Hello,

We run walking therapy for stroke patients in hospitals and care homes, and we build the equipment our therapists take round. We need a walking trainer on a cart: a computer with a monitor and headset, and an air-driven unit with two sandals. The patient sits or lies, watches an avatar walk, and feels each step under the foot. We want 60 a year.

Each sole presses in four zones, in order from heel to toe, with the feet alternating. Our software walks one full cycle in 2.3 s. Each zone must rise at least 10 mm against 7 kg of resting foot and strap pull, at 49 kPa. Feet are up to 250 mm long and lie up to 1.2 m from the cart. On a stop or a power cut both feet must go free. People will trip over the lines, and these should then let go.

The cart passes 900 mm doors, weighs no more than 60 kg and stays under 1.5 m high. In travelling order it must stand on a 10° ramp and bear a 60 N push at the worktop. The worktop should lie between 850 and 1100 mm up. It and a lower shelf each take 150 N of whatever people put down.

We supply a 23-inch monitor (VESA 100, 550 x 323 mm, 3.2 kg), which should turn 15° each way and lean back 15°. We also supply the computer parts: a Mini-ITX board, a two-slot graphics card 170 mm long and an SFX supply. The mains is 230 V and we allow 400 W in all. IEC 60601-1 applies. Ward staff want no more than 50 dB(A) at 1 m. Surfaces are wiped between patients, and the textiles must come off for washing.

Our workshop handles metal, wood, plastics, textiles and electronics. Regular suppliers cast, forge, mould, extrude, print, weld and coat for us.

Regards

## Design

**What presses on the foot**

Seven kilograms is 69 N, and every zone has to lift that by itself. The toe zone has the least room, so it decides the principle. A plain inflated pillow rounds off as it rises. At 12 mm of lift its flat contact loses about π × 12/2 = 19 mm in each direction, so a 72 x 31 mm toe pillow keeps some 53 x 12 mm. At 49 kPa that is about 31 N, which is not enough.

I therefore use a formed pocket of 0.5 mm PVC film with a rolling fold round a stiff 3 mm ABS piston. The thrust then acts on the area to the middle of the fold, until the fold runs taut:

- heel: 3005 mm² × 0.049 = 147 N
- midfoot: 123 N
- ball: 172 N
- toe: 100 N

The fold is 7 mm high and pulls taut at about 12 mm of lift, which is the end stop. That pull would peel a weld. A 7 mm ABS frame with a window for each pocket therefore clamps the welded rims down, with ten M3 screws.

Under the film lies a plate of 6061-T6, 3.42 mm thick. Some patients will try to stand, and I estimate 35 N m on the forefoot. Beside the air port the plate is 104 mm wide: 104 × 3.42²/6 = 203 mm³, so 172 MPa against a yield of about 240. The hole's edge sees about 1.6 times as much and yields locally, so the plate's life under repeated standing must be worked out before release. The 10 mm EVA outsole carries the tubes in channels. A clamp under the plate grips all four, so that a tug on the hose should not reach the film.

A zip runs round the sole. Its upper half carries the insole cover, heel counter and flaps, so the whole upper comes off for washing and bares the frame's screws.

**Air, and letting go of it**

Both feet together sweep 2 × 11,058 mm² × 12 mm = 265 cm³ a cycle. At 26 cycles a minute and 1.49 bar absolute that is about 10 l/min of free air, and filling the tubes adds to it. A 75 W diaphragm compressor giving 25 l/min at 1 bar has room to spare. A one-litre receiver takes the pulses: one heel stroke draws 36 cm³ × 1.49 = 54 cm³ of free air, which drops it by only 0.05 bar.

The tubes are 4 x 2.5 mm, four in each 12 mm hose. A heel must fill in one eighth of the cycle, 0.29 s, so air runs at 25 m/s in the tube. I estimate a loss of 15 kPa over 2 m of tube, and some 10 kPa more in the 2 mm bores of valve, barbs and nipple. That leaves about 24 kPa, or 72 N against 69, and the larger ball zone overruns its beat on the way to 12 mm. The 10 mm asked for take 35 cm³, less than the heel's 36. It needs timing on a bench, and wider tubes and valves if it comes late.

Eight direct-acting 3/2 valves sit on one manifold and vent when unpowered. A normally open dump valve empties the receiver. The stop button drops the relay that feeds them all, so a stop and a power cut end the same way. The regulator is set to 0.49 bar, with a relief valve at 0.6 behind it.

Both hoses share one square plug with eight O-ring nipples, held by a pair of magnets of 30 N. With all ports at pressure the air pushes it out with 8 × 28 mm² × 0.049 = 11 N, so it stays in, and a tripping foot should pull it off. A collar 24 mm deep guides the plug before the nipples meet. The price is that a pull straight across the collar will not release it.

The compressor weighs 1.64 kg and stands on four gel mounts of 3 N/mm. That gives √(12,000/1.64)/2π = 14 Hz, so about a tenth of the shaking passes at 3000 rpm. Foam lines the deck above it.

**Keeping it on its wheels**

The worst case is castors trailing inward and a push high up. IEC 60601-1 puts 15% of the weight, 71 N, at the monitor's top edge. With the monitor leaned back, that asks for 0.15 × 1337 = 201 mm between the centre of mass and the wheels. A base with only 156 mm at the rear would go over at 476 N × 156/1337 = 56 N.

So the castors' stems stand 534 mm apart across the cart and 536 mm along it. That leaves 225 mm on every side, and the spare covers the estimate. I put the centre of mass 600 mm up. The cart then tips at 20.6°, at a worktop push of 476 × 225/966 = 111 N, or at 80 N on the monitor's top edge.

The air unit could stand behind the column, which would clear the front. But moving its 9 kg back by 284 mm shifts the centre by 53 mm. The cart would then go over at 476 × 172/1337 = 61 N on the monitor's top edge, and fail. So the unit stands in front on the shelf, and the 5.2 kg isolation transformer hangs under the shelf.

The base is a cast A356 cross on four 125 mm castors, all braked. One extruded column, 84 x 60 mm, rises from it. Its slots take the shelf bracket and its hollow takes the cables. Two turned posts carry the 22 mm MDF shelf near the middle of its depth. With 150 N at a front corner, 166 mm outside and 140 mm ahead of a post, the board sees about 1 MPa.

**Screen and worktop**

A monitor centred on its post would fill the rear of the worktop and leave the headset nowhere to lie. An arm of 223 mm sets it 197 mm to the right and frees about 200 mm on the left. The cost is overhang: from the sweep of the left castor's pedal to the monitor's edge is 379 + 472 = 851 mm.

The monitor's tilt moment is at most 31 N × 76 mm = 2.4 N m. Two nylon washers under 1050 N, at a friction of 0.2 and a mean radius of 10.9 mm, hold 4.6 N m. Disc springs keep most of that force as the nylon wears. Pins in curved slots end both movements.

The computer housing is a formed tub under a formed lid, and the tub should not carry the worktop load. Four pillars take it to two steel bearers, and these to a 9.53 mm aluminium plate on the column. With 150 N on one pillar, the bearer's narrowest web, 58 mm away, sees 150 × 58/(3.04 × 23.8²/6) = 30 MPa in bending. The pillar stands 16.5 mm beside the web, which adds about 34 MPa of shear. Two 80 mm fans at half their free flow carry 21 W/K, so 210 W of computer warms the air by about 10 K.

**Making and wiring sixty**

Sixty a year suits simple tools. The tub, lid and air-unit tray are vacuum formed in flame-retardant ABS, with drafted walls. The air unit's cover has a waist that would lock on a forming tool, so it is rotationally moulded in PA6. Chassis, computer tray and brackets are laser-cut and bent. The arm, knuckle, manifold and coupling are milled. Hooks, tube clamps and the plug's hood are printed in nylon powder. PVC must not go under a laser, so the film is die cut.

Mains enters a box under the shelf and passes an inrush limiter and the 600 VA transformer. Three leads leave it, each with its own gland and clip: one to the air unit, two up the column. Every metal enclosure has its own earth point.

Assembly runs upwards: castors, column, shelf with transformer box, the air unit tested on the bench, then housing and monitor. Three screws from below release the air unit for service. A cuff comes out with its ten screws, and draws its tubes after it through keyholes in the plate.

**Against the brief**

- Zones: met on paper, with an estimated 11 to 13 mm of lift under 69 N, and in the order asked, as each has its own valve. Timing at 2.3 s is to be tested.
- Feet: met; the sole is 277 mm long. Longer feet overhang.
- Reach: met on the plug's side of the cart. The shorter hose runs about 1.5 m and drops 0.6 m, which leaves 1.37 m. Not shown in front of the cart: the plug lies nearly 0.2 m behind the shelf's edge, which uses up the spare. If patients lie there, which I ask the buyer, the socket must move forward.
- Feet free on a stop or power cut: met by the valves' rest position.
- Trip release: to be tested along the plug, where the O-rings' friction adds to the magnets' 30 N. Missed for a pull straight across it, as when someone trips close beside the cart. The socket must hang from the unit on a short, anchored hose, which swings it into line with any pull; the sandals' hoses must be shorter by as much, since the heel has only 3 N to spare for longer tubes. The headset's leads have no release in the model, and a trip would jerk the patient's head: they need a breakaway coupling. How the mains plug pulls out is to be tested.
- Door: met with the monitor square: 851 mm, or 862 mm over the headset, whose band overhangs the worktop on the left. Missed with the monitor turned 20° and leaned back, which makes that about 900 mm. A label under the screen therefore tells staff to turn it square before they move the cart.
- Height: met, 1337 mm leaned back. Worktop: met, 966 mm.
- Mass: 48.5 kg estimated against 60, to be weighed.
- Push: met on the estimated centre of mass. The cart bears 111 N at the worktop against 60 N, and 80 N at the monitor's top edge against the 71 N of IEC 60601-1. The pedals sweep out to 379 mm from the middle, still inside the headset's 862 − 472 = 390 mm, so the wide base costs no door width.
- Ramp: met. The cart does not tip at 10°, and with brakes on four wheels 83/469 = 0.18 of grip is enough. Brakes on the front two alone would fail with the front uphill: these wheels may then carry only (469 × 225 − 83 × 600)/536 = 104 N, and the slope pulls with 83 N, which would take a grip of 0.8. Pushed downhill on the ramp, the cart bears (469 × 225 − 83 × 600)/966 = 58 N: a miss if the 60 N apply there too. That is a question to the buyer; the stems would then have to stand wider.
- 150 N: met for strength on both surfaces: 1 MPa in MDF that bears some 20, √(30² + 3 × 34²) = 66 MPa in bearers that yield at 235, and (150 × 488/4)/(380 × 8²/6) = 4.5 MPa in ABS that bears some 40. The worktop, a 3 mm lid on a 5 mm bonded stiffener, would sag about 8 mm in the middle if taken as a flat sheet. The lid's skirt will reduce that; to be tested.
- Monitor: met, VESA 100, 20° each way and 20° back. The computer parts fit.
- Power: to be tested. Computer, monitor and air unit draw about 380 W, and the transformer's own loss brings that near 400 W. If it goes over, the graphics card's power must be capped.
- The rest of IEC 60601-1, noise and resistance to wiping: to be tested.
- Textiles off for washing: met, but for the zip's lower tape, which is cemented to the sole. I ask the buyer whether it may be wiped in place.
- Volume: met with these processes; not costed.

Two smaller weak spots remain. One tube passes 0.3 mm from a cut edge of the sole plate, though it lies still there behind the clamp. That edge must be rounded. The valve plugs on the controller are alike, and only labels tell them apart: they need keys, as a swap presses the wrong zone.

To be done next:

1. Trip release: work out the hanging socket, with the length of its hose, the anchor in the unit and the run of the eight tubes through both, and choose the breakaway coupling for the headset's leads. The model that follows still has the socket fixed to the unit, and cannot be released before.

design.py (build123d, millimetres) builds the pieces and their assembly, and ends with product, the parts list, where each made piece names the folder of its shop programs. Part 1 of 5:

FILE: design.py
"""Walking trainer on a cart: a computer with monitor and headset, and a pneumatic unit that fills four chambers in each of two sandals."""

import functools
import math

from build123d import *


def polar(radius, angle):
    return radius * math.cos(math.radians(angle)), radius * math.sin(math.radians(angle))


def slope(angle):
    return math.tan(math.radians(angle))


def grid(us, vs):
    return [(u, v) for v in vs for u in us]


def both(size, middle=0):
    return middle - size, middle + size


def row(pitch, count, middle=0):
    return [middle + pitch * (k - (count - 1) / 2) for k in range(count)]


def mirrored(half):
    """A whole outline from its right half, which runs from the bottom to the top."""
    return [*half, *[(-u, *rest) for u, *rest in reversed(half) if u]]


UP, DOWN, RIGHT, LEFT, BACK, FRONT = (0, 0, 1), (0, 0, -1), (1, 0, 0), (-1, 0, 0), (0, 1, 0), (0, -1, 0)
CUT, KEEP = Mode.SUBTRACT, Mode.INTERSECT
CLEAR = {3: 3.4, 4: 4.5, 5: 5.5, 6: 6.6, 8: 9}  # clearance holes, ISO 273 medium
PITCH = {3: 0.5, 4: 0.7, 5: 0.8, 6: 1, 8: 1.25, 10: 1.5, 12: 1.75}
CLINCH = {3: (4.2, 6.3, 1.5), 4: (5.4, 7.9, 2), 5: (6.4, 8.7, 2), 6: (8.7, 11, 4)}  # press nuts: hole, body, height
WASHER = {4: (4.3, 9, 0.8), 5: (5.3, 10, 1), 6: (6.4, 12, 1.6), 8: (8.4, 16, 1.6), 10: (10.5, 20, 2), 12: (13, 24, 2.5)}  # ISO 7089
LARGE_WASHER = {4: (4.3, 12, 1), 8: (8.4, 24, 2), 10: (10.5, 30, 2.5)}  # ISO 7093
G18, G18_PITCH = 9.73, 0.907  # pipe thread G1/8
GROMMET_HOLE, BUTTON_HOLE, TAPPING_PILOT = 20, 22.5, 2.7
THIN, THICK, PLATE = 1.52, 3.04, 9.53  # stock sheet: chassis, brackets, carrier

# Castors: 125 medical castors with a hood, M12 stem
TRACK, FRONT_AXLE, REAR_AXLE = 534, -300, 236  # wheels that trail inward still stand 225 from the centre of mass
STEMS = grid(both(TRACK / 2), (FRONT_AXLE, REAR_AXLE))
SWIVELS = (65, 55, 48, 48)  # the way each wheel trails, from +x
WHEEL_D, WHEEL_W, TRAIL, AXLE_D = 125, 32, 42, 12
CASTOR_H, STEM_L = 191, 20
HOOD_D, HOOD_TOP, CHEEK_W, CHEEK_R, CAP_D = 70, 153, 60, 53, 48
RACE_D, RACE_TOP, DOME_TOP, WHEEL_ARCH = 62, 150, 166, (19, 93)  # the hood arches over the tyre: half its width, and its height
PEDAL_AT, PEDAL_PIN, PEDAL_SWING = (46, 135), 14, 15

# Base: a cast cross, hollow from below
LEG_W, LEG_EDGE, BASE_WALL, BASE_DRAFT = 54, 17, 6, 2
LEG_ROOTS = ((37, 0), (51, 18))  # where the middle lines of front and rear legs begin
HUB_FRONT, HUB_REAR = -62, 58
HUB_TOP, TIP_TOP, ARCH_TOP, ARCH_SPAN = 246, 230, 208, 200
PEDESTAL, PEDESTAL_TOP, PEDESTAL_ROOF, PILOT_DEEP, PILOT_PLAY = (106, 84), 322, 18, 4, 0.2
TIP_SOLID = 22  # solid metal round each stem
POSTS, POST_SEAT, POST_BOSS, POST_STUD_DEEP = [(x, -140) for x in both(144)], 245, 32, 16
COLUMN_SCREW_SEAT = PEDESTAL_TOP - PEDESTAL_ROOF

# Column: an extrusion with four 6 mm slots and four screw ports
COLUMN, COLUMN_R, COLUMN_WALL = (84, 60), 8, 3
COLUMN_FOOT, COLUMN_TOP = PEDESTAL_TOP - PILOT_DEEP, 783
SLOT_X, SLOT_MOUTH, SLOT_LIP, SLOT_ROOM, SLOT_DEEP = 25, 6.2, 3, 13, 9.5
PORTS, PORT_BOSS, PORT_THREAD = grid(both(33), both(10)), 14, 24
COLUMN_WINDOWS, COLUMN_EARTH = (404, 750), 372  # heights of the cable windows and the earth screw in the rear wall

# Shelf
SHELF_TOP, SHELF_T, SHELF_EDGE = 442, 22, 4
SHELF_UNDER = SHELF_TOP - SHELF_T
SHELF_PLAN = mirrored([(0, -322, 1500), (310, -280, 36), (310, 22, 30), (43, 22, 8), (43, -31, 8)])
POST_D, POST_FOOT, POST_FOOT_BORE, POST_FOOT_EDGE = 28.575, (30, 5), 8.5, 0.8
POST_L, POST_THREAD = SHELF_UNDER - POST_SEAT - POST_FOOT[1], 24
BRACKET_W, BRACKET_REACH, BRACKET_DROP = 110, 110, 75
BRACKET_BOLTS, BRACKET_SLOT_BOLTS = grid(both(38), (-120, -85)), grid(both(SLOT_X), (360, 395))

# Transformer box: it hangs under the shelf, where its weight steadies the cart. Its origin is on the toroid's axis, and its z points down
BOX_AT, BOX_HALF, BOX_FRONT, BOX_REAR, BOX_H, BOX_LIP = (-146, -37), 80, -85, 161, 64, 26
BOX_SIDE, BOX_COVER_T = BOX_HALF + 2 * THICK, 1.9  # the cover is stiff enough to be tumbled
BOX_FIXINGS, BOX_COVER_SCREWS, FIXING_DEEP = grid(both(68), [-66]), grid((-66, 130), [18]), 12
SHELF_FIXINGS = [(BOX_AT[0] - x, BOX_AT[1] + y) for x, y in BOX_FIXINGS]
TOROID, TOROID_WELL = (156, 56), (30, 16)
BOX_INLET, BOX_EARTH, STRIP_AT, LIMITER_AT, LIMITER, LUG_T = (40, 35), (6, 122), (-38, 94), (46, 97), (38, 30, 22), 5
STRIP_PITCH, LIMITER_LUGS = 20, both(23.5)
LUG_SCREWS = [*grid(row(STRIP_PITCH, 2, STRIP_AT[0]), STRIP_AT[1:]), *[(LIMITER_AT[0] + x, LIMITER_AT[1]) for x in LIMITER_LUGS]]
POLES, POLE, POLE_WAYS, WAY_DEEP = row(STRIP_PITCH, 3), (12, 26, 15), grid(both(2.75), row(6, 4)), 3  # live, neutral and earth, eight ways each: four, four and six are taken
LEAD_D, CORE_D, BOND_D, LEADS = 6.5, 2.4, 3.6, row(26, 3, STRIP_AT[0])  # the three mains leads: each has a gland in the rear wall, and behind this a clip of its own
BOX_CLIP, BOX_CLIP_Y, CLIP_POST = (6, 12, 5, 11.5), 140, (7.1, 16)  # the clip's bore, which squeezes the lead by 0.5, its width, screw and reach
BOX_CLIPS = grid([x + BOX_CLIP[3] for x in LEADS], [BOX_CLIP_Y])
GLAND, GLAND_HOLE, GLAND_H, GLAND_NUT, EARTH_GLAND = (12, 1.5, 11), 12.2, 21, (18, 5), (LEADS[0], 47)  # M12 x 1.5 with a long thread; the column's earth wire, 2.5 mm2, has a fourth

# Computer housing: a formed tub and lid
TUB_FLOOR, TUB_RIM, TUB_WALL, TUB_DRAFT = COLUMN_TOP + PLATE, 946, 3.1, 3
TUB_PLAN = mirrored([(0, -226, 2500), (279, -204, 24), (279, 250, 24)])  # at the rim
TUB_STEP = 8  # the lower corners stand back from the front
TUB_LOWER_PLAN = mirrored([(0, -226 + TUB_STEP, 2500), (276.5, -204 + TUB_STEP, 22), (276.5, 247, 22)])
TUB_LEDGE = mirrored([(84, TUB_FLOOR, 12), (107, 828, 16), (300, 848), (300, 1000)])  # underside of the front's apron
TUB_SIDE_FLOOR = 809
TUB_BOTTOM = mirrored([(174, TUB_FLOOR, 12), (188, TUB_SIDE_FLOOR, 12), (300, TUB_SIDE_FLOOR), (300, 1000)])
PC_BUTTON, PC_BUTTON_BAY = (-196, 856), 36
LID_TOP, LID_WALL, LID_EDGE, LID_GAP = 966, 3, 9, 1.2
LID_HEM, LID_LIP = 921, (2.5, 8)  # the lower edge at the sides; the lip's width and height
LID_SPAN, LID_RISE = 240, 7.3  # the edge arches up from this far out, at this angle
HOOKS, HOOK_W = [(x, -110) for x in both(204)], 20
HOOK_SCREWS = (0, 22)
MONITOR_POST, POST_CLEAR, POST_COLLAR, POST_DOWEL = (0, 206), 36, 42, (0, 193.5)
STIFFENER_T, STIFFENER_INSET, STIFFENER_NOTCH = 5, 6.2, (58, 168)  # bonded under the worktop, in whose rounded edge it nests
VIDEO_SOCKETS, USB_SOCKETS, REAR_GROMMET = grid((180, 214), [900]), grid((180, 214), [866]), (40, 880)  # in the rear wall
REAR_HOLES = [(VIDEO_SOCKETS + USB_SOCKETS, BUTTON_HOLE), ([REAR_GROMMET], GROMMET_HOLE)]

# The worktop stands on four pillars, these on two bearers, and these on the carrier
BEARER_Y, BEARER_HOLES, BEARER_W, BEARER_TOP = (-138, 165), 18, 32, 842  # the lines of the holes; from these to the web's back
BEARER_FOOT, BEARER_RISE, BEARER_SEAT = 104, (160, 186), (216, 257)
PILLAR_X, PILLAR_D, PILLAR_HOLE, PILLAR_PLAY = 244, 19.05, (5, 12), 6.6  # the screws' holes in bearer and tub leave the formed lid room
PILLARS, PILLAR_FOOT = grid(both(PILLAR_X), BEARER_Y), TUB_SIDE_FLOOR + TUB_WALL + THICK
PILLAR_L = LID_TOP - LID_WALL - PILLAR_FOOT
PILLAR_INSERT_L, PILLAR_FLANGE = 8, (8, 0.8)  # the insert's flange lies flush in the pillar's foot, and bears on the bearer round the wide hole
PILLAR_RECESS = (PILLAR_FLANGE[0] + 0.5, PILLAR_FLANGE[1])
CARRIER_PLAN = mirrored([(115, -155, 12), (115, 184, 20), (40, 232, 20)])

# Inside the housing
TRAY_Z, TRAY_HALF, TRAY_FRONT, TRAY_REAR, TRAY_SCREW_X = TUB_FLOOR + TUB_WALL, 165, -160, 226, 90
TRAY_TOP, TRAY_SCREWS, TRAY_EARTH = TRAY_Z + THIN, grid(both(TRAY_SCREW_X), BEARER_Y), (130, 64)
FLOOR_GROMMET, FLOOR_HOLE, FLOOR_BORE, FLOOR_CLEAR = (70, 70), 35, 28, 44  # wide enough for a USB plug beside two mains leads
PC_FANS, FAN_WALL = [(x, 856) for x in both(110)], (100, 108)
VENT_W = 6.35
REAR_VENTS = [(x + u, z, 2 * round(math.sqrt(40 ** 2 - u ** 2))) for x, z in PC_FANS for u in row(11, 7)]  # middle and length
FLOOR_VENTS = [(x, 20, 130) for side in both(228) for x in row(14, 3, side)]
MAIN_BOARD_AT, STANDOFF_D, STANDOFF_H = (-40, -25), 5.4, 12  # heavy-wall standoffs: 10 mm2 of seat round each 4 mm hole of the board
MAIN_BOARD_Z = TRAY_Z + STANDOFF_H
ITX_HOLES = [(-78.65, 74.84), (78.83, 51.98), (-78.65, -80.1), (78.83, -80.1)]  # Mini-ITX, from the board's middle
PC_STANDOFFS = [(MAIN_BOARD_AT[0] + u, MAIN_BOARD_AT[1] + v) for u, v in ITX_HOLES]
CARD_X, CARD_FACE, CARD_TIP, CARD_TAB, CARD_T = -93, 87, -11.4, 108.6, 0.9  # PCIe CEM bracket for two slots, from the board's origin
CARD_SLOTS, CARD_TONGUE, CARD_TAB_L, CARD_SCREW_OUT = row(20.32, 2, CARD_X), 10.2, 11.4, 5.08
CARD_WALL, CARD_WINDOW = (52, 13), (34, (22, 96))  # the tray's wall: width and seat; its window for the sockets
CARD_SCREWS = [(MAIN_BOARD_AT[0] + x, MAIN_BOARD_AT[1] + CARD_FACE + CARD_SCREW_OUT) for x in CARD_SLOTS]
PC_SUPPLY, PC_SUPPLY_HOLES, UNC_6 = (125, 63.5, 100), grid(both(56.5), both(25.75)), (3.5, 0.794)  # SFX12V: four 6-32 UNC in the inlet's face
PC_SUPPLY_FOOT, PC_SUPPLY_INLET, SUPPLY_WALL, SUPPLY_WINDOW = 3, 28, (132, 73), (100, 50)
PC_SUPPLY_AT = (TRAY_HALF + THIN, -47, TRAY_TOP + PC_SUPPLY_FOOT + PC_SUPPLY[1] / 2)  # the middle of that face
PC_SUPPLY_FEET = grid([PC_SUPPLY_AT[0] - PC_SUPPLY[2] + 12], both(45, PC_SUPPLY_AT[1]))
PORT_CLEAR = 16
TUB_HOLES = [(PORTS, PORT_CLEAR), (TRAY_SCREWS, CLEAR[5]), ([FLOOR_GROMMET], FLOOR_CLEAR), ([MONITOR_POST], POST_CLEAR)]
TUB_SIDE_HOLES = [(PILLARS, PILLAR_PLAY), ([(x + math.copysign(u, x), y) for x, y in HOOKS for u in HOOK_SCREWS], 3.9)]

# Monitor, 23 inch, on a post at the rear of the worktop
MONITOR, MONITOR_T, MONITOR_DEEP = (550, 323), 20, 50
BEZEL_SIDE, BEZEL_TOP, BEZEL_CHIN = 16, 14, 19
BEZEL_T, SCREEN_T, SCREEN_LAP, SCREEN_ROOM = 2.5, 1.5, 5, 1.5  # the panel lies behind the bezel
VESA = grid(both(50), both(50))  # VESA 100, M4
MONITOR_LABEL = (160, 12, 0.25)  # on the bezel, under the screen
TILT_RANGE, PAN_RANGE = (-5, 20), 20  # it stands upright; tilted forward, it leaves a finger 25 over the worktop

# Its mount
ARM_L, ARM_TURN, ARM_W, ARM_T, ARM_EYE, ARM_END = 223, -28, 34, 28, 23, 27
ARM_POCKET, ARM_POCKET_AT, ARM_LEAD = (160, 26, 23, 8), 114, 0.6  # the pocket: long, wide, deep, corner
ARM_LUG, ARM_SLIT, ARM_SCREWS = (-44, 26), 1.5, grid([-33], (7, 21))  # the clamp: its end and width
TILT_AHEAD, TILT_BEHIND, TILT_Z, TILT_BORE, TILT_STOP_R = 39, 26, 1159, 10.1, 19
PAN_BORE, PAN_PILOT, PAN_STOP_R, PAN_PIN_IN = 12.1, 11, 19, 12
KNUCKLE_W, KNUCKLE_H, KNUCKLE_TAIL, PAN_PIN, PAN_GROOVE = 44, 30, 28, 8, (9.5, 6.5)
PAN_FRICTION, TILT_FRICTION, PIN_GRIP = WASHER[12][2], LARGE_WASHER[10][2], 0.03  # the solid pins' holes are reamed undersize
ARM_TOP = TILT_Z - KNUCKLE_H / 2 - PAN_FRICTION
MONITOR_POST_D, SPIGOT_D, SPIGOT_PLAY, MONITOR_POST_L, POST_BOLT_DEEP = 34.925, 30, 0.04, ARM_TOP - TUB_FLOOR, 30
PAN_AT = tuple(a + b for a, b in zip(MONITOR_POST, polar(ARM_L, ARM_TURN)))
PAN_STOP = polar(PAN_STOP_R, 90 - ARM_TURN)
POST_CLIP, POST_CLIP_Z, POST_CLIP_THREAD = (12, 12, 5, 13.5), 1020, 12
EAR_X, EAR_R, EAR_L, EAR_BEND, VESA_PLATE = KNUCKLE_W / 2 + TILT_FRICTION, 21, 26, 6, 118

# Keyboard with touch pad, and headset
KEYBOARD, KEYBOARD_FRONT, KEYBOARD_REAR, KEY_PITCH = (354, 140), 12, 20, 17.6
KEYBOARD_AT, KEYBOARD_TURN = (-106, -133), 2
KEY_ROWS = [(1.3, 1, 1, 1.2, 5.3, 1.2, 1, 1, 1, 1), (2.2, *[1] * 10, 1, 1.8), (1.8, *[1] * 11, 2.2), (1.5, *[1] * 12, 1.5), (*[1] * 13, 2), [1] * 15]
HEADSET_AT, HEADSET_TURN, HEADSET_PITCH = (-238, 96), 8, 14
VISOR_ROWS = [(-12, 176, 78, 30), (20, 182, 86, 34), (80, 176, 84, 36), (116, 168, 80, 36)]  # along, wide, high, corner
VISOR_SEAM = (86, 171, 79.5, 34)  # the groove behind the front cover, likewise

# Pneumatic unit: its origin is the middle of its plan, on the shelf
UNIT_AT = (65, -142, SHELF_TOP)
FOOT_H, FOOT_TAPER, FOOT_GAP, UNIT_TRAY_WALL, UNIT_SEAM, UNIT_LIP = 20, 8, (152, 42), 3.2, 38, 5
CHASSIS_Z = FOOT_H + UNIT_TRAY_WALL
CHASSIS_TOP = CHASSIS_Z + THIN
COVER_Z, UNIT_WALL, UNIT_H, UNIT_REAR, UNIT_CORNER, UNIT_EDGE = CHASSIS_TOP + 0.5, 3, 283, 97, 26, 20
UNIT_ROWS = [(COVER_Z, 254, 204, 107), (85, 242, 205, 105), (140, 222, 206, 103), (195, 221, 210, 106), (245, 229, 217, 112), (UNIT_H, 229, 217, 112)]  # height, flank, corner, bow
UNIT_TRAY_PLAN = (257, 206, 107)
UNIT_CHEEK = 86  # the front corners lie this far ahead of the middle
SCOOP_LEAN, SCOOP_FOOT, SCOOP_R = 39, (-99, 212), 1900  # the facet over the front: its lean, the lowest point of its crease, its hollow
UNIT_BUTTON, UNIT_LAMPS, LAMP_HOLE = 41, (32, 47), 3.1  # up the facet; to the right of the button
PLUG_AT, PLUG_SIDE, PLUG_R = (22, 169), 42, 8  # y and z of the hose plug

# Inside the unit
COVER_MOUTH = mirrored([(0, -103, 1100), (200, -81, 28), (200, 93, 34)])
COVER_SCREWS, UNIT_FEET = grid(both(211), (-10, 18)), grid(both(168), both(62))
FOOT_SPACER, FOOT_PILOT = (10, 30), 10.5  # the spacers stand out of the feet, and locate the unit in the shelf
SHELF_PILOTS = [(UNIT_AT[0] + x, UNIT_AT[1] + y) for x, y in UNIT_FEET]
SHELF_SCREWS = [(x, y) for x, y in SHELF_PILOTS if x > 0 or y < BOX_AT[1] + BOX_FRONT]  # the fourth foot stands over the transformer
PANEL_Y, PANEL_X, PANEL_H, REAR_WINDOW = 91, (-2, 172), 200, ((4, 166), 214)
UNIT_FAN, UNIT_INLET, UNIT_EARTH = (50, 84), (132, 92), (130, 62)
COMPRESSOR_AT, COMPRESSOR_AXIS, COMPRESSOR_PORT = (-97, 0), 38, (16, 74)
BUFFER_D, BUFFER_FREE, BUFFER_SAG, BUFFER_STUD = 18, 16, 1.3, 10  # gel, 3 N/mm each under 1.64 kg: 14 Hz, so that a tenth of the shaking passes at 3000 rpm and under half at 1500
BUFFER_H = BUFFER_FREE - BUFFER_SAG
COMPRESSOR_FEET = grid(both(55), both(42))
BUFFERS = [(COMPRESSOR_AT[0] + x, COMPRESSOR_AT[1] + y) for x, y in COMPRESSOR_FEET]
SUPPLY_AT, SUPPLY, SUPPLY_HOLES = (72, -22), (130, 86, 43), grid(both(57.5), both(32.5))
SUPPLY_SCREWS = [(SUPPLY_AT[0] + x, SUPPLY_AT[1] + y) for x, y in SUPPLY_HOLES]
UNIT_VENTS = grid(row(14, 6, COMPRESSOR_AT[0]), row(14, 4))
UNIT_TRAY_HOLES = [(COVER_SCREWS, CLEAR[4]), ([s for s in BUFFERS if abs(s[0]) < 130], 13), (SUPPLY_SCREWS, 9), (UNIT_VENTS, 8)]
DECK_Z, DECK_PILLARS, DECK_PILLAR_D, DECK_GROMMET = 140, grid(both(185), (-42, 74)), 12.7, (150, 71)
DECK_TOP, DECK_PILLAR_THREAD, LINING_T, SOCKET_X = DECK_Z + THIN, 10, 5, 174.5
DECK_PLAN = [(-194, -50, 6), (-45, -50, 6), (-45, -84, 6), (140, -84, 6), (140, -52, 6), (194, -52, 6), (194, 89, 22), (-194, 89, 22)]
RECEIVER_D, RECEIVER_L, RECEIVER_PORTS, RECEIVER_BOSS = 96, 160, (-30, 0, 30), 51  # ports: regulator, sensor, check valve
RECEIVER_END_PORTS, RECEIVER_END = grid(both(16), [8]), 84  # relief valve and dump valve
RECEIVER_AT = (-111, 21, DECK_TOP + RECEIVER_D / 2)
BANDS, BAND_W, BAND_FOOT, BAND_SCREW = both(52, RECEIVER_AT[0]), 14, 67, 60
LINER_T, LINER_SQUEEZE = 1.5, 0.3
BAND_SCREWS = grid(BANDS, both(BAND_SCREW, RECEIVER_AT[1]))
MANIFOLD_AT, MANIFOLD, STATIONS = (48, -63), (164, 38.1, 26), row(18, 8)
GALLERY_Y, GALLERY_Z, GALLERY_D, OUTLET_Z, VALVE_PORT = 8.5, 16, 8.8, 6.5, 2.5  # supply at +y, exhaust at -y
GALLERY_THREAD, OUTLET_THREAD, VALVE_THREAD = 10, 6, 6.5
VALVE_SCREWS, MANIFOLD_SCREWS, GASKET_T, VALVE_FOOT, VALVE_H = both(15.5), both(77), 0.5, 9, 34
REGULATOR_OUT = RECEIVER_AT[1] - RECEIVER_BOSS - MANIFOLD_AT[1] - GALLERY_Y
CHECK_VALVE_L, SENSOR_L, GALLERY_SENSOR_L, DUMP_VALVE_L = 28, 34, 24, 30
REGULATOR_H = 2 * (RECEIVER_D / 2 - GALLERY_Z - 14)
BOARD_AT, BOARD, BOARD_HOLES, BOARD_LIFT = (66, 45), (120, 90, 1.6), grid(both(55), both(40)), 50
BOARD_POSTS = [(BOARD_AT[0] + x, BOARD_AT[1] + y) for x, y in BOARD_HOLES]
BOARD_PLUGS = {"valves": [(x, -39) for x in row(12, 8)], "supply": (53, 27), "compressor": (53, 11), "button": (53, -8), "fan": (53, -25),
               "sensor": (-53, 4), "gallery": (-53, 18), "lamps": (-53, -14), "dump": (-53, -27), "usb": (20, 45)}

# Hose coupling: eight ports round a magnet; its own z points out of the unit
COUPLING_PORTS = [spot for spot in grid(row(11, 3), row(11, 3)) if spot != (0, 0)]
COUPLING_KEY, KEY_HOLE, KEY_IN, KEY_OUT, KEY_SEAT, KEY_MOUTH = (15.5, 5.5), 2.9, 8, 12, 4, 6
MAGNET, MAGNET_SEAT, MAGNET_SUNK, MAGNET_THREAD = (12, 4), 12.2, 0.2, 10
SOCKET, SOCKET_SCREWS, SOCKET_THREAD = (66, 2 * (PLUG_AT[1] - DECK_TOP), 22), grid(both(27), both(12)), 10
SOCKET_COLLAR, SOCKET_PLAY, SOCKET_FLARE, PLUG_LEAD = 24, 0.1, 2, 1.5  # the collar centres the plug before key and nipples meet, and takes the hoses' side pull
NIPPLE_D, NIPPLE_OUT, NIPPLE_IN, NIPPLE_NOSE, NIPPLE_SEAT, BARB_THREAD, SEAT_MOUTH, HOOD_THREAD = 5, 9, 10, 5.8, 6, 10.5, 7.7, 8.5
NIPPLE_BORE, NIPPLE_COLLAR, NIPPLE_GRIP, NIPPLE_GROOVE, SEAL = 2, 6.35, 0.1, (3.6, -5, 2), (3.5, 1.5)  # the O-ring is squeezed 20 %
NIPPLE_KNURL, NIPPLE_PILOT, SHANK_GROOVE, SHANK_SEAL, SHANK_MOUTH = 5.5, 4.9, (3.5, 7.75, 1.5), (3.5, 1), 5.6  # a second O-ring, squeezed 25 %, seals the shank in the plug
PASSAGE, BARB_OUT = 4.2, 9.5  # the air passages of socket and plug have the core size of the barbs' M5
PLUG_L, PLUG_SPIGOT, PLUG_SCREWS = 65, (34, 11), [(5.5, 1), (-5.5, -1)]
HOOD_SIDE, HOOD_L, HOOD_WALL, HOOD_END, HOSE_D, HOSE_PORTS = 40, 53, 2.8, 5, 12, both(7.5)
PLUG_GROOVE, PLUG_GROOVE_DEEP = (49, 52), 1.5  # round the body, where it leaves the cover
HOOD_GRIP, HOOD_GRIP_L, HOOD_GRIP_DEEP, PLUG_SEAM = row(6, 4), (12, 34), 0.6, 1.2  # grooves for the fingers; the seam between body and hood

# Sandals: the origin is on the floor under the middle, and the toe points along -y
SANDALS = {"right": ((549, -252), -15, -1), "left": ((683, -264), -5, 1)}  # place, turn, and the side on which the tubes leave
FORE_HALF, HEEL_HALF, TOE_Y, HEEL_Y, WELT, SOLE_EDGE = 60, 48, -140, 137, 4, 3
SOLE_PLAN = mirrored([(FORE_HALF, TOE_Y, 54), (FORE_HALF, 4, 60), (HEEL_HALF, 26, 20), (HEEL_HALF, HEEL_Y, HEEL_HALF - 2)])
OUTSOLE_T, BACKING_T, FILM_T, PISTON_T, PAD_T, FRAME_T, SURROUND_T, INSOLE_T = 10, 3.42, 0.5, 3, 5, 7, 3, 1
CUFF_Z = OUTSOLE_T + BACKING_T
FRAME_Z = CUFF_Z + FILM_T
SURROUND_Z = FRAME_Z + FRAME_T
INSOLE_Z = SURROUND_Z + SURROUND_T
CHAMBERS = {"heel": (85, 62, 54, 20), "midfoot": (20, 62, 44, 16), "ball": (-45, 88, 43, 18), "toe": (-98, 72, 31, 15)}  # along, wide, long, corner
FOLD_HALF, FOLD_H, FOLD_R, FOLD_DRAFT, WELL_Z = 3, 7, 1.9, 8, FRAME_T + SURROUND_T - PAD_T - PISTON_T  # the rolling fold round each piston
WELD_W, WINDOW_OUT, LIFT, SOLE_KPA, STEP_SECONDS = 3, FOLD_HALF + 0.5, 12, 49, 2.3
CUFF_PORTS = {"heel": (12, 85, -90), "midfoot": (0, 26, -90), "ball": (0, -52, 90), "toe": (12, -98, 90)}  # place and heading
TUBE_PITCH, CLAMP_AT, CLAMP_GROOVES = 5, (38, -13), both(9)  # two tubes lie on each side of the clamp's screw
TUBE_EXITS = dict(zip(CHAMBERS, [CLAMP_AT[1] - y for groove in CLAMP_GROOVES for y in row(TUBE_PITCH, 2, groove)]))
TUBE_D, TUBE_Z, TUBE_BEND, CHANNEL_W, CHANNEL_FLOOR, PORT_WELL, PORT_HOLE = 4, 7.4, 16, 5.556, 4.5, 12, 4
PORT_EYE, PORT_SLOT = 15.5, (26, 6.5)  # keyholes in the backing plate, through which a port comes up with its tube
CLAMP, CLAMP_SQUEEZE, CLAMP_DROP, CLAMP_PLAY, CLAMP_LEAD, CLAMP_INSERT = (14, 33, 6), 0.8, 1.5, 0.5, 1.2, (4, 5)  # three turns of its screw let it down off the tubes
FRAME_SCREWS = [*grid(both(20), (-124, 122.5)), *grid(both(CLAMP_AT[0]), (-74.5, CLAMP_AT[1])), *grid(both(28), [50])]  # before, between and behind the chambers
PLATE_THREADS = [at for at in FRAME_SCREWS if at != CLAMP_AT]
FRAME_SUNK, FRAME_SINK, SURROUND_HOLE = 0.8, 8.32, 7  # the screws' heads lie below the frame's top
FRAME_EDGES, FLANGE_PLAY, FLANGE_CORNER = (1, 1.5), 0.5, 1.6  # the windows' lower and upper edge; the recesses of the welding flanges
TAPE_T, TAPE_LAST, ZIP_Z, ZIP_COIL, SLIDER = 0.5, 10, 14, (4.2, 2), (13, 7.5, 3)  # no. 3 zip; its lower tape is lasted under the backing plate
UPPER_T, STRAP_T, UPPER_Z = 3, 2, 18
COUNTER_TOP, COUNTER_FRONT = 86, 32
STRAPS = {"ankle": (72, 62, 52, 48), "instep": (55, 36, 52, 42)}  # root along and up, lean, rise
STRAP_TAILS = {"ankle": (4, -14), "instep": (24, -14)}
STRAP_W, STRAP_R, STRAP_HALF, UNDER_STRAP_LEG = 30, 36, HEEL_HALF + TAPE_T + UPPER_T, 58
FLAP_Y, FLAP_TOP, FLAP_HALF, SLIDER_Y = (-95, -14), 44.5, FORE_HALF + TAPE_T, -68
SLEEVE_END, SLEEVE_CUFF = (102, CLAMP_AT[1], 6.7), (11.9, 13.4, 40)  # where the tubes leave the braided sleeve; the heat-shrink cuff on its end

# Standard parts
FAN_SIDE, FAN_T, FAN_BORE, FAN_HOLES = 80, 25, 76.4, grid(both(35.75), both(35.75))
INLET_CUT, INLET_SCREWS, INLET_AT = (27.5, 47.5), both(20), (0, -13.5, 3)  # IEC 60320 C14 with switch and fuse
INLET_MOUTH, INLET_PINS = mirrored([(12.3, -8.3), (12.3, 3.3), (7.3, 8.3)]), ((-7, -2), (7, -2), (0, 2))
BUTTON_TRAVEL, FERRULE = 3, (11.9, 14, 7)
CLIP_BAND, CLIP_LINER, TAG_T, TOOTH_T = 0.8, 1.5, 0.8, 0.8
PAN_SPRING, TILT_SPRING = (12.2, 25, 0.9, 1.1), (10.2, 20, 1.1, 1.325)  # DIN 2093: bore, outside, thickness, height as pressed; free, they stand 1.6 and 1.55
TILT_SPRINGS = 4  # in series: 1050 N over 0.9 of travel, which gives 4.6 N m on the two wide washers against the monitor's 1.9
SPRING_PIN_D = 5  # nominal diameter: that of the drilled hole
SPRING_PIN_L = 20  # length
SPRING_PIN_WALL = 1  # wall thickness
SPRING_PIN_CHAMFER = 1  # length of the tapered ends
SPRING_PIN_SLOT = 0.6  # slot width, fitted

# Hoses, from the plug to the floor and on to each sandal
HOSE_WAYS = {
    "right": [(392, -127, 592), (417, -130, 526), (398, -135, 425), (386, -135, 330), (398, -130, 241), (442, -115, 160), (510, -78, 80), (576, -88, 34), (650, -102, 9), (724, -102, 7), (764, -66, 14), (726, -30, 21), (650, -24, 9), (560, -8, 7), (488, 0, 7), (430, -19, 7), (372, -64, 7), (346, -122, 7), (348, -172, 7), (372, -206, 7)],
    "left": [(396, -114, 597), (425, -120, 549), (438, -122, 488), (428, -120, 394), (391, -116, 298), (358, -116, 216), (356, -116, 158), (383, -108, 96), (450, -76, 32), (534, -58, 8), (650, -52, 7), (777, -16, 7), (900, 32, 7), (969, 16, 7), (993, -48, 7), (974, -134, 7), (926, -230, 7), (876, -277, 7)]}


def shifted(corners, by, closed=True):
    """Corners (u, v) or (u, v, radius), moved to the left of their run; the arcs keep their centres."""
    points, out = [Vector(c[0], c[1]) for c in corners], []
    for k, here in enumerate(points):
        come, go = (here - points[k - 1]).normalized(), (points[(k + 1) % len(points)] - here).normalized()
        come, go = (go if k == 0 and not closed else come), (come if k == len(points) - 1 and not closed else go)
        spot = here + Vector(0, 0, by).cross(come + go) / (1 + come.dot(go))
        radius = corners[k][2] - by * math.copysign(1, come.cross(go).Z) if corners[k][2:] and corners[k][2] else 0
        out.append((spot.X, spot.Y, max(radius, 0)))
    return out


def outline(corners, inset=0):
    """A face through corners (u, v) or (u, v, radius) that run counter-clockwise, drawn in by inset."""
    corners = shifted(corners, inset)
    points, arcs = [Vector(u, v) for u, v, _ in corners], []
    for k, here in enumerate(points):
        back, on, radius = (points[k - 1] - here).normalized(), (points[(k + 1) % len(points)] - here).normalized(), corners[k][2]
        half = math.acos(max(-1, back.dot(on))) / 2
        reach = radius / math.tan(half)
        arcs.append((here + back * reach, here + (back + on).normalized() * radius * (1 / math.sin(half) - 1) if radius else None, here + on * reach))
    edges = []
    for (start, middle, end), following in zip(arcs, arcs[1:] + arcs[:1]):
        if middle is not None:
            edges.append(Edge.make_three_point_arc(start, middle, end))
        if (following[0] - end).length > 1e-6:
            edges.append(Edge.make_line(end, following[0]))
    return Face(Wire(edges))


def strip(line, thickness):
    """The section of a bent sheet: line is one of its faces, and the material lies to the left of it."""
    return outline([*line, *reversed(shifted(line, thickness, closed=False))])


def block(xs, ys, zs, mode=Mode.ADD, radius=0, along=Axis.Z):
    """A box between two x, two y and two z, with the edges along one axis rounded."""
    box = Solid.make_box(*(abs(b - a) for a, b in (xs, ys, zs)), Plane((min(xs), min(ys), min(zs))))
    add(box.fillet(radius, box.edges().filter_by(along)) if radius else box, mode=mode)


def rods(places, way, diameter, length, mode=Mode.ADD):
    """Cylinders that start at the places and run along way."""
    add([Solid.make_cylinder(diameter / 2, length, Plane(at, z_dir=way)) for at in places], mode=mode)


def holes(places, way, diameter, depth):
    rods(places, way, diameter, depth, CUT)


def drilled(places, way, diameter, depth, point=118):
    """Blind holes that end in the drill's point."""
    tip = outline([(0, 0), (diameter / 2, 0), (diameter / 2, depth), (0, depth + diameter / 2 / slope(point / 2))])
    add([Plane(at, z_dir=way) * Solid.revolve(Plane.XZ * tip, 360, Axis.Z) for at in places], mode=CUT)


def tapped(places, way, size, depth, pitch=None):
    """Blind threads at their major diameter, drilled three pitches deeper."""
    pitch = pitch or PITCH[size]
    drilled(places, way, round(size - pitch + 0.01, 1), depth + 3 * pitch)
    holes(places, way, size, depth)


def turned(profile, mode=Mode.ADD, at=Plane.XY):
    """A profile of (radius, height) or (radius, height, corner radius), turned about the plane's z."""
    add(at * Solid.revolve(Plane.XZ * outline(profile), 360, Axis.Z), mode=mode)


def hexagon(across, heights, mode=Mode.ADD, at=Plane.XY):
    corners = [polar(across / math.sqrt(3), 60 * k) for k in range(6)]
    add(at * Solid.extrude(Pos(0, 0, heights[0]) * outline(corners), (0, 0, heights[1] - heights[0])), mode=mode)


def level(spots, z):
    return [(x, y, z) for x, y in spots]


def upright(spots, y):
    return [(x, y, z) for x, z in spots]


def sideways(spots, x):
    return [(x, y, z) for y, z in spots]


def facing(at, way):
    """The place of a piece whose own z points along way."""
    return Location(Plane(at, x_dir=(0, 1, 0) if abs(way[0]) > 0.9 else (1, 0, 0), z_dir=way))


def flange(edge, way, width, height, thickness):
    """A wall bent up from a floor. edge: the middle of the line on the floor's underside where the bend begins; way: outward."""
    plane = Plane(edge, x_dir=way, z_dir=Vector(way).cross(Vector(UP)))
    extrude(plane * strip([(-1, 0), (2 * thickness, 0, 2 * thickness), (2 * thickness, height)], thickness), width / 2, both=True)


def curved_slot(radius, start, end, width, pin):
    """A slot in which a pin on that radius turns from one angle to the other, and meets its ends there."""
    play = math.degrees((width - pin) / 2 / radius)
    with BuildSketch() as slot:
        with BuildLine() as middle:
            CenterArc((0, 0), radius, start + play, end - start - 2 * play)
        SlotArc(middle.wire(), width)
    return slot.sketch.face()


def placed(piece, places, way=UP, frame=Location()):
    return [frame * facing(at, way) * piece for at in places]


def is_sharp(solid, edge):
    first, second = [face.normal_at(edge @ 0.5) for face in solid.faces() if edge in face.edges()]
    return first.dot(second) < 0.99


def make_castor_stem():
    """Swivel bearing, hexagon, collar and threaded stem."""
    with BuildPart() as stem:
        rods([(0, 0, 135)], UP, RACE_D, RACE_TOP - 135)
        rods([(0, 0, RACE_TOP)], UP, 18, CASTOR_H - RACE_TOP)
        hexagon(19, (DOME_TOP, DOME_TOP + 10))
        turned([(0, CASTOR_H), (6, CASTOR_H), (6, CASTOR_H + STEM_L - 1), (5, CASTOR_H + STEM_L), (0, CASTOR_H + STEM_L)])
    return stem.part


def make_castor_dome():
    """The cover over the swivel bearing."""
    with BuildPart() as dome:
        turned([(9, RACE_TOP), (RACE_D / 2, RACE_TOP), (RACE_D / 2, DOME_TOP, 12), (9, DOME_TOP)])
    return dome.part


def make_castor_hood():
    hub = WHEEL_D / 2
    with BuildPart() as hood:
        with BuildSketch(Plane.XZ):
            ripples = [(84, 96), (75, 111, 6), (81, 121, 6), (75, 130, 6), (80, HOOD_TOP - 9, 6)]
            add(outline([(-36, HOOD_TOP), (-36, 88, 40), (2, 29), (TRAIL, hub - 8), *ripples, (38, HOOD_TOP, 30)]))
            with Locations((TRAIL, hub)):
                Circle(CHEEK_R)
        extrude(amount=HOOD_D, both=True)
        with BuildSketch():
            add(outline([(-HOOD_D / 2, -HOOD_D / 2 - 2, HOOD_D / 2 - 1), (100, -CHEEK_W / 2 + 2, 16), (100, CHEEK_W / 2 - 2, 16), (-HOOD_D / 2, HOOD_D / 2 + 2, HOOD_D / 2 - 1)]))
        extrude(amount=HOOD_TOP, mode=KEEP)
        turned([(0, -18), (hub + 3, -18, 8), (hub + 3, 18, 8), (0, 18)], CUT, Plane((TRAIL, 0, hub), z_dir=BACK))
        extrude(Plane.YZ.offset(10) * outline(mirrored([(WHEEL_ARCH[0], 0), (*WHEEL_ARCH, WHEEL_ARCH[0] - 1)])), HOOD_D, dir=LEFT, mode=CUT)
        with BuildSketch(Plane.YZ):  # the cheeks draw in toward the floor
            add(outline(mirrored([(17, 0), (HOOD_D / 2 - 3, 32, 50), (HOOD_D / 2 + 1, 100, 200), (HOOD_D / 2 + 1, HOOD_TOP, 4)])))
        extrude(amount=110, both=True, mode=KEEP)
        holes([(0, 0, 135)], UP, RACE_D + 0.2, 30)
        holes([(0, 0, HOOD_TOP - 4)], UP, 65, 4)
        block((37, 100), both(15), (120, HOOD_TOP), CUT)  # gap for the pedal
        for (x, z), pin, cap in (((TRAIL, hub), AXLE_D, CAP_D), (PEDAL_AT, 6, PEDAL_PIN)):
            holes([(x, -HOOD_D, z)], BACK, pin, 2 * HOOD_D)
            for way in (FRONT, BACK):
                holes([(x, way[1] * 27, z)], way, cap, 20)
    return hood.part


def make_castor_axle():
    """The axle with its two black hub caps."""
    with BuildPart() as axle:
        half = [(AXLE_D / 2, 27), (CAP_D / 2, 27), (CAP_D / 2, 31), (CAP_D / 4, 33.5, 60), (0, 33.5)]
        turned([*[(r, -z, *rest) for r, z, *rest in reversed(half)], *half], at=Plane((TRAIL, 0, WHEEL_D / 2), z_dir=BACK))
    return axle.part


def make_castor_pin():
    with BuildPart() as pin:
        half = [(3, 27), (PEDAL_PIN / 2, 27), (PEDAL_PIN / 2, 32, 1), (0, 32)]
        turned([*[(r, -z, *rest) for r, z, *rest in reversed(half)], *half], at=Plane((PEDAL_AT[0], 0, PEDAL_AT[1]), z_dir=BACK))
    return pin.part


def make_castor_wheel():
    with BuildPart() as wheel:
        bore, rim, side = AXLE_D / 2 + 0.03, WHEEL_D / 2, WHEEL_W / 2
        half = [(rim, side, 11), (46, side), (42, 6), (18, 6), (16, 17.8), (bore, 17.8)]
        turned([*[(r, -z, *rest) for r, z, *rest in reversed(half)], *half], at=Plane((TRAIL, 0, rim), z_dir=BACK))
    return wheel.part


def make_castor_pedal():
    """Trodden down, its shoe presses on the tyre."""
    with BuildPart() as pedal:
        x, z = PEDAL_AT
        with BuildSketch(Plane.XZ):
            add(outline([(x - 7, z - 6, 5), (x + 22, z - 9.2, 2), (x + 26, z + 6), (x + 26, z + 18), (x + 12, z + 18, 3), (x - 7, z + 6, 5)]))
            add(strip([(x + 24, z + 7), (x + 42, z + 7, 12), (x + 48, z - 1, 6), (x + 60, z - 1)], 5))
        extrude(amount=14.8, both=True)
        rods([(x + 20, -24, z + 21)], BACK, 8, 48)  # release bar
        block((x + 48, x + 64), both(22), (z - 1, z + 5), radius=2.5, along=Axis.Y)  # tread
        holes([(x, -20, z)], BACK, 6.1, 40)
    return pedal.part


def base_plan(inset=0, shorter=0):
    """Four legs round the hub, with round tips and blended crotches."""
    (front, front_left, front_way), (rear, rear_left, rear_way) = legs = [
        (Vector(TRACK / 2, y), Vector(0, 0, LEG_W / 2).cross(way), way) for y, root in zip((FRONT_AXLE, REAR_AXLE), LEG_ROOTS) for way in [(Vector(TRACK / 2, y) - Vector(root)).normalized()]]
    tips = [[(*tuple(tip + way * (LEG_W / 2 - shorter) + left * side)[:2], LEG_W / 2 - 2) for side in (-1, 1)] for tip, left, way in legs]
    on_line = lambda point, way, y: (point + way * ((y - point.Y) / way.Y)).X
    waist = front + front_left + front_way * ((rear - rear_left - front - front_left).cross(rear_way).Z / front_way.cross(rear_way).Z)
    half = [(on_line(front - front_left, front_way, HUB_FRONT), HUB_FRONT, 75), *tips[0], (waist.X, waist.Y, 45), *tips[1], (on_line(rear + rear_left, rear_way, HUB_REAR), HUB_REAR, 70)]
    return outline(mirrored(half), inset)


@functools.cache
def base_body(inset=0, shorter=0):
    """The cross down to the castor seats, with its arched top; with inset, the hollow in it."""
    with BuildPart() as cross:
        extrude(Pos(0, 0, CASTOR_H) * base_plan(inset, shorter), HUB_TOP - CASTOR_H + 5, dir=UP, taper=BASE_DRAFT)
        crown = (TRACK / 2) ** 2 / (2 * (HUB_TOP - TIP_TOP))
        rods([(0, -400, HUB_TOP - crown)], BACK, 2 * (crown - inset), 800, KEEP)
        fillet(cross.faces().sort_by(Axis.Z)[-1].edges(), LEG_EDGE - inset)
    return cross.part


@functools.cache
def base_casting():
    """The outside of the casting: cross, pedestal and the seats of the posts."""
    with BuildPart() as casting:
        add(base_body())
        with BuildSketch(Plane.XY.offset(HUB_TOP - 12)):
            RectangleRounded(PEDESTAL[0] + 2, PEDESTAL[1] + 2, 18)
        extrude(amount=PEDESTAL_TOP - HUB_TOP + 12, taper=1.2)
        fillet(casting.edges(Select.NEW), 3.5)
        for x, y in POSTS:
            turned([(0, POST_SEAT - 22), (POST_BOSS / 2 + 1, POST_SEAT - 22), (POST_BOSS / 2, POST_SEAT), (0, POST_SEAT)], at=Plane((x, y, 0)))
            fillet(casting.edges(Select.NEW), 2)
    return casting.part


@functools.cache
def base_hollow():
    """All that the core leaves free: the arch under the legs, their channels and the inside of the pedestal."""
    with BuildPart() as hollow:
        add(base_body(BASE_WALL, LEG_W / 2 - BASE_WALL + TIP_SOLID))
        with BuildSketch(Plane.XY.offset(CASTOR_H)):
            RectangleRounded(PEDESTAL[0] - 8, PEDESTAL[1] - 8, 14)
        extrude(amount=PEDESTAL_TOP - PEDESTAL_ROOF - CASTOR_H, taper=1.2)
        fillet(hollow.faces().sort_by(Axis.Z)[-1].edges(), 4)
        for x, y in POSTS:
            turned([(0, POST_SEAT - 28), (11, POST_SEAT - 28, 3), (12, POST_SEAT), (0, POST_SEAT)], CUT, Plane((x, y, 0)))
        with BuildSketch(Plane.XZ):
            add(outline(mirrored([(ARCH_SPAN, CASTOR_H), (0, ARCH_TOP, 500)])))
        extrude(amount=350, both=True)
    return hollow.part


def make_base():
    with BuildPart() as base:
        add(base_casting())
        add(base_hollow(), mode=CUT)
        block(both(COLUMN[0] / 2 + PILOT_PLAY), both(COLUMN[1] / 2 + PILOT_PLAY), (COLUMN_FOOT, PEDESTAL_TOP), CUT, COLUMN_R)  # pilot for the column
        holes(level(PORTS, PEDESTAL_TOP), DOWN, CLEAR[8], 30)
        tapped(level(STEMS, CASTOR_H), UP, 12, STEM_L + 4)
        holes(level(POSTS, POST_SEAT), DOWN, 6.8, 40)
        holes(level(POSTS, POST_SEAT), DOWN, 8, POST_STUD_DEEP)
    return base.part


def column_section():
    wide, deep, mouth, room = COLUMN[0] / 2, COLUMN[1] / 2, SLOT_MOUTH / 2, SLOT_ROOM / 2
    slot = [(-mouth, 0, 0.5), (-mouth, SLOT_LIP, 0.5), (-room, SLOT_LIP, 0.5), (-room, SLOT_DEEP, 2), (room, SLOT_DEEP, 2), (room, SLOT_LIP, 0.5), (mouth, SLOT_LIP, 0.5), (mouth, 0, 0.5)]
    quarter = [*[(SLOT_X + u, v - deep, r) for u, v, r in slot], (wide, -deep, COLUMN_R)]
    x, y = PORTS[-1]
    web, boss = SLOT_X - room - COLUMN_WALL, PORT_BOSS / 2
    inner = [(web, COLUMN_WALL - deep, 2), (web, SLOT_DEEP + COLUMN_WALL - deep, 4), (x - boss, SLOT_DEEP + COLUMN_WALL - deep, 2), (x - boss, boss - y, 4), (wide - COLUMN_WALL, boss - y, 2)]
    with BuildSketch() as section:
        for corners, mode in ((quarter, Mode.ADD), (inner, CUT)):
            add(outline(mirrored([*corners, *[(u, -v, r) for u, v, r in reversed(corners)]])), mode=mode)
        with Locations(*PORTS):
            Circle(3.4, mode=CUT)  # core size of M8
    return section.sketch


def make_column():
    with BuildPart() as column:
        extrude(Pos(0, 0, COLUMN_FOOT) * column_section(), COLUMN_TOP - COLUMN_FOOT, dir=UP)
        holes(level(PORTS, COLUMN_FOOT), UP, 8, PORT_THREAD)
        holes(level(PORTS, COLUMN_TOP), DOWN, 8, PORT_THREAD)
        holes([(0, COLUMN[1] / 2, z) for z in COLUMN_WINDOWS], FRONT, GROMMET_HOLE, 2 * COLUMN_WALL)
        holes([(0, COLUMN[1] / 2, COLUMN_EARTH)], FRONT, 4, COLUMN_WALL)
    return column.part


def make_shelf():
    with BuildPart() as shelf:
        extrude(Pos(0, 0, SHELF_UNDER) * outline(SHELF_PLAN), SHELF_T, dir=UP)
        fillet(shelf.faces().filter_by(Plane.XY).edges(), SHELF_EDGE)
        holes(level([*POSTS, BOX_AT], SHELF_TOP), DOWN, CLEAR[8], SHELF_T)
        holes(level(BRACKET_BOLTS, SHELF_TOP), DOWN, CLEAR[6], SHELF_T)
        holes(level(SHELF_PILOTS, SHELF_TOP), DOWN, FOOT_PILOT, FOOT_SPACER[1] - CHASSIS_Z)
        holes(level(SHELF_SCREWS, SHELF_TOP), DOWN, CLEAR[5], SHELF_T)
        drilled(level(SHELF_FIXINGS, SHELF_UNDER), UP, TAPPING_PILOT, FIXING_DEEP)
    return shelf.part


def make_shelf_post():
    with BuildPart() as post:
        rods([(0, 0, 0)], UP, POST_D, POST_L)
        chamfer(post.edges().filter_by(GeomType.CIRCLE), 0.5)
        tapped([(0, 0, 0)], UP, 8, POST_THREAD)
        tapped([(0, 0, POST_L)], DOWN, 8, POST_THREAD)
    return post.part


def make_post_foot():
    with BuildPart() as foot:
        rods([(0, 0, 0)], UP, *POST_FOOT)
        chamfer(foot.edges().sort_by(Axis.Z)[-1], POST_FOOT_EDGE)
        holes([(0, 0, 0)], UP, POST_FOOT_BORE, POST_FOOT[1])
    return foot.part

def make_shelf_bracket():
    face = -COLUMN[1] / 2
    with BuildPart() as bracket:
        with BuildSketch(Plane.YZ):
            add(strip([(face, SHELF_UNDER - BRACKET_DROP), (face, SHELF_UNDER, 2 * THICK), (face - BRACKET_REACH, SHELF_UNDER)], THICK))
        extrude(amount=BRACKET_W / 2, both=True)
        fillet(bracket.edges().filter_by(Axis.Z).group_by(Axis.Y)[0] + bracket.edges().filter_by(Axis.Y).group_by(Axis.Z)[0], 8)
        holes(level(BRACKET_BOLTS, SHELF_UNDER), DOWN, CLINCH[6][0], THICK)
        holes(upright(BRACKET_SLOT_BOLTS, face), FRONT, CLEAR[6], THICK)
    return bracket.part


def box_inlet_place():
    return facing((BOX_INLET[0], BOX_REAR, BOX_INLET[1]), BACK) * Rot(0, 0, -90)


def box_exits():
    """Where the three leads leave the rear wall, in line with their clips, and where the column's earth wire does."""
    return upright([*grid(LEADS, [CLIP_POST[1] + clip_axis(*BOX_CLIP)]), EARTH_GLAND], BOX_REAR)


def make_box_chassis():
    with BuildPart() as chassis:
        front, rear = BOX_FRONT + 2 * THICK, BOX_REAR - 2 * THICK
        block(both(BOX_HALF), (front, rear), (0, THICK))
        for y, way in ((front, FRONT), (rear, BACK)):
            flange((0, y, 0), way, 2 * BOX_HALF - 4, BOX_H, THICK)
            block(both(BOX_SIDE - 0.5), (y + way[1] * THICK, y + way[1] * 2 * THICK), (3 * THICK, BOX_H), radius=2, along=Axis.Y)
        for way in (LEFT, RIGHT):
            flange((way[0] * BOX_HALF, (front + rear) / 2, 0), way, rear - front - 4, BOX_LIP, THICK)
            holes(sideways(BOX_COVER_SCREWS, way[0] * (BOX_SIDE - THICK)), way, 4, THICK)
        holes(box_exits(), FRONT, GLAND_HOLE, THICK)
        inlet_cut_out(box_inlet_place(), 3, THICK)
        for spots, d in (([(0, 0)], CLEAR[8]), (BOX_FIXINGS, CLEAR[4]), ([BOX_EARTH], 4), (LUG_SCREWS, 3), (BOX_CLIPS, CLIP_POST[0])):
            holes(level(spots, 0), UP, d, THICK)
    return chassis.part


def make_box_cover():
    with BuildPart() as cover:
        with BuildSketch(Plane.XZ.offset(-BOX_FRONT)):
            add(strip([(-BOX_SIDE, 4), (-BOX_SIDE, BOX_H, BOX_COVER_T), (BOX_SIDE, BOX_H, BOX_COVER_T), (BOX_SIDE, 4)], BOX_COVER_T))
        extrude(amount=BOX_FRONT - BOX_REAR)
        holes(sideways(BOX_COVER_SCREWS, -BOX_SIDE - BOX_COVER_T), RIGHT, CLEAR[4], 2 * (BOX_SIDE + BOX_COVER_T))
        holes([(*BOX_EARTH, BOX_H)], UP, 4, BOX_COVER_T)
        with BuildSketch(Plane.YZ):
            with Locations(*[(y, BOX_LIP + 16) for y in row(12, 11)]):
                SlotOverall(26, 4, rotation=90)  # vents beside the toroid
        extrude(amount=BOX_SIDE + BOX_COVER_T, both=True, mode=CUT)
    return cover.part


def make_transformer():
    """A toroid whose middle is potted round the bolt, with a well for the nut."""
    with BuildPart() as toroid:
        radius, high = TOROID[0] / 2, TOROID[1]
        turned([(CLEAR[8] / 2, 0), (radius, 0, 12), (radius, high, 12), (CLEAR[8] / 2, high)])
        holes([(0, 0, high)], DOWN, *TOROID_WELL)
    return toroid.part


def make_terminal_strip():
    """Each way takes one wire."""
    wide, long, high = POLE
    with BuildPart() as terminals:
        block(both(STRIP_PITCH), both(9), (0, LUG_T))
        for x in POLES:
            block(both(wide / 2, x), both(long / 2), (0, high), radius=2)
            holes([(x + u, v, high) for u, v in POLE_WAYS], DOWN, 4, WAY_DEEP)
        holes([(x, 0, 0) for x in row(STRIP_PITCH, 2)], UP, CLEAR[3], LUG_T)
    return terminals.part


def make_inrush_limiter():
    long, wide, high = LIMITER
    with BuildPart() as limiter:
        block(both(LIMITER_LUGS[1] + 4), both(6), (0, LUG_T), radius=3)
        block(both(long / 2), both(wide / 2), (0, high), radius=2)
        holes([(x, 0, 0) for x in LIMITER_LUGS], UP, CLEAR[3], LUG_T)
    return limiter.part


def tub_tier(plan, bottom, edge, inset, past):
    """A drafted body under the rim, cut off below by a profile seen from the front."""
    with BuildPart() as tier:
        extrude(Pos(0, 0, TUB_RIM + past) * outline(plan, inset - past * slope(TUB_DRAFT)), TUB_RIM + past - TUB_FLOOR + 5, dir=DOWN, taper=TUB_DRAFT)
        extrude(Plane.XZ * outline(bottom, inset), 300, both=True, mode=KEEP)
        fillet([e for f in tier.faces() if f.normal_at().Z < -0.3 for e in f.edges() if abs(e.tangent_at(0.5).Y) < 0.999 or abs(e.center().X) > 250], edge - inset)
    return tier.part


@functools.cache
def tub_body(inset=0, past=0):
    """The tub as a solid; with inset, the room in it; past lengthens it beyond the rim."""
    half = PC_BUTTON_BAY / 2
    arch = mirrored([(half, -45), (half, half, half - 1)])
    with BuildPart() as body:
        add(tub_tier(TUB_PLAN, TUB_LEDGE, 6, inset, past))
        loft([button_bay().offset(out - inset) * outline(arch, -out - inset * slope(22.5)) for out in (-1, 15)], ruled=True, mode=CUT)
        add(tub_tier(TUB_LOWER_PLAN, TUB_BOTTOM, 9, inset, past))
    return body.part


def button_bay():
    """The lower tier's front, where the computer's button sits."""
    (_, front, _), (side, corner, _), (x, z) = *TUB_LOWER_PLAN[:2], PC_BUTTON
    sweep = (corner - front) / side
    return Plane((x, front - x * sweep + (TUB_RIM - z) * slope(TUB_DRAFT), z), x_dir=(1, -sweep, 0), z_dir=(-sweep, -1, -slope(TUB_DRAFT)))


def rear_wall(x, z):
    """The outside of the tub's rear wall at that spot."""
    return Location(Plane((x, TUB_PLAN[2][1] - (TUB_RIM - z) * slope(TUB_DRAFT), z), x_dir=RIGHT, z_dir=(0, 1, -slope(TUB_DRAFT))))
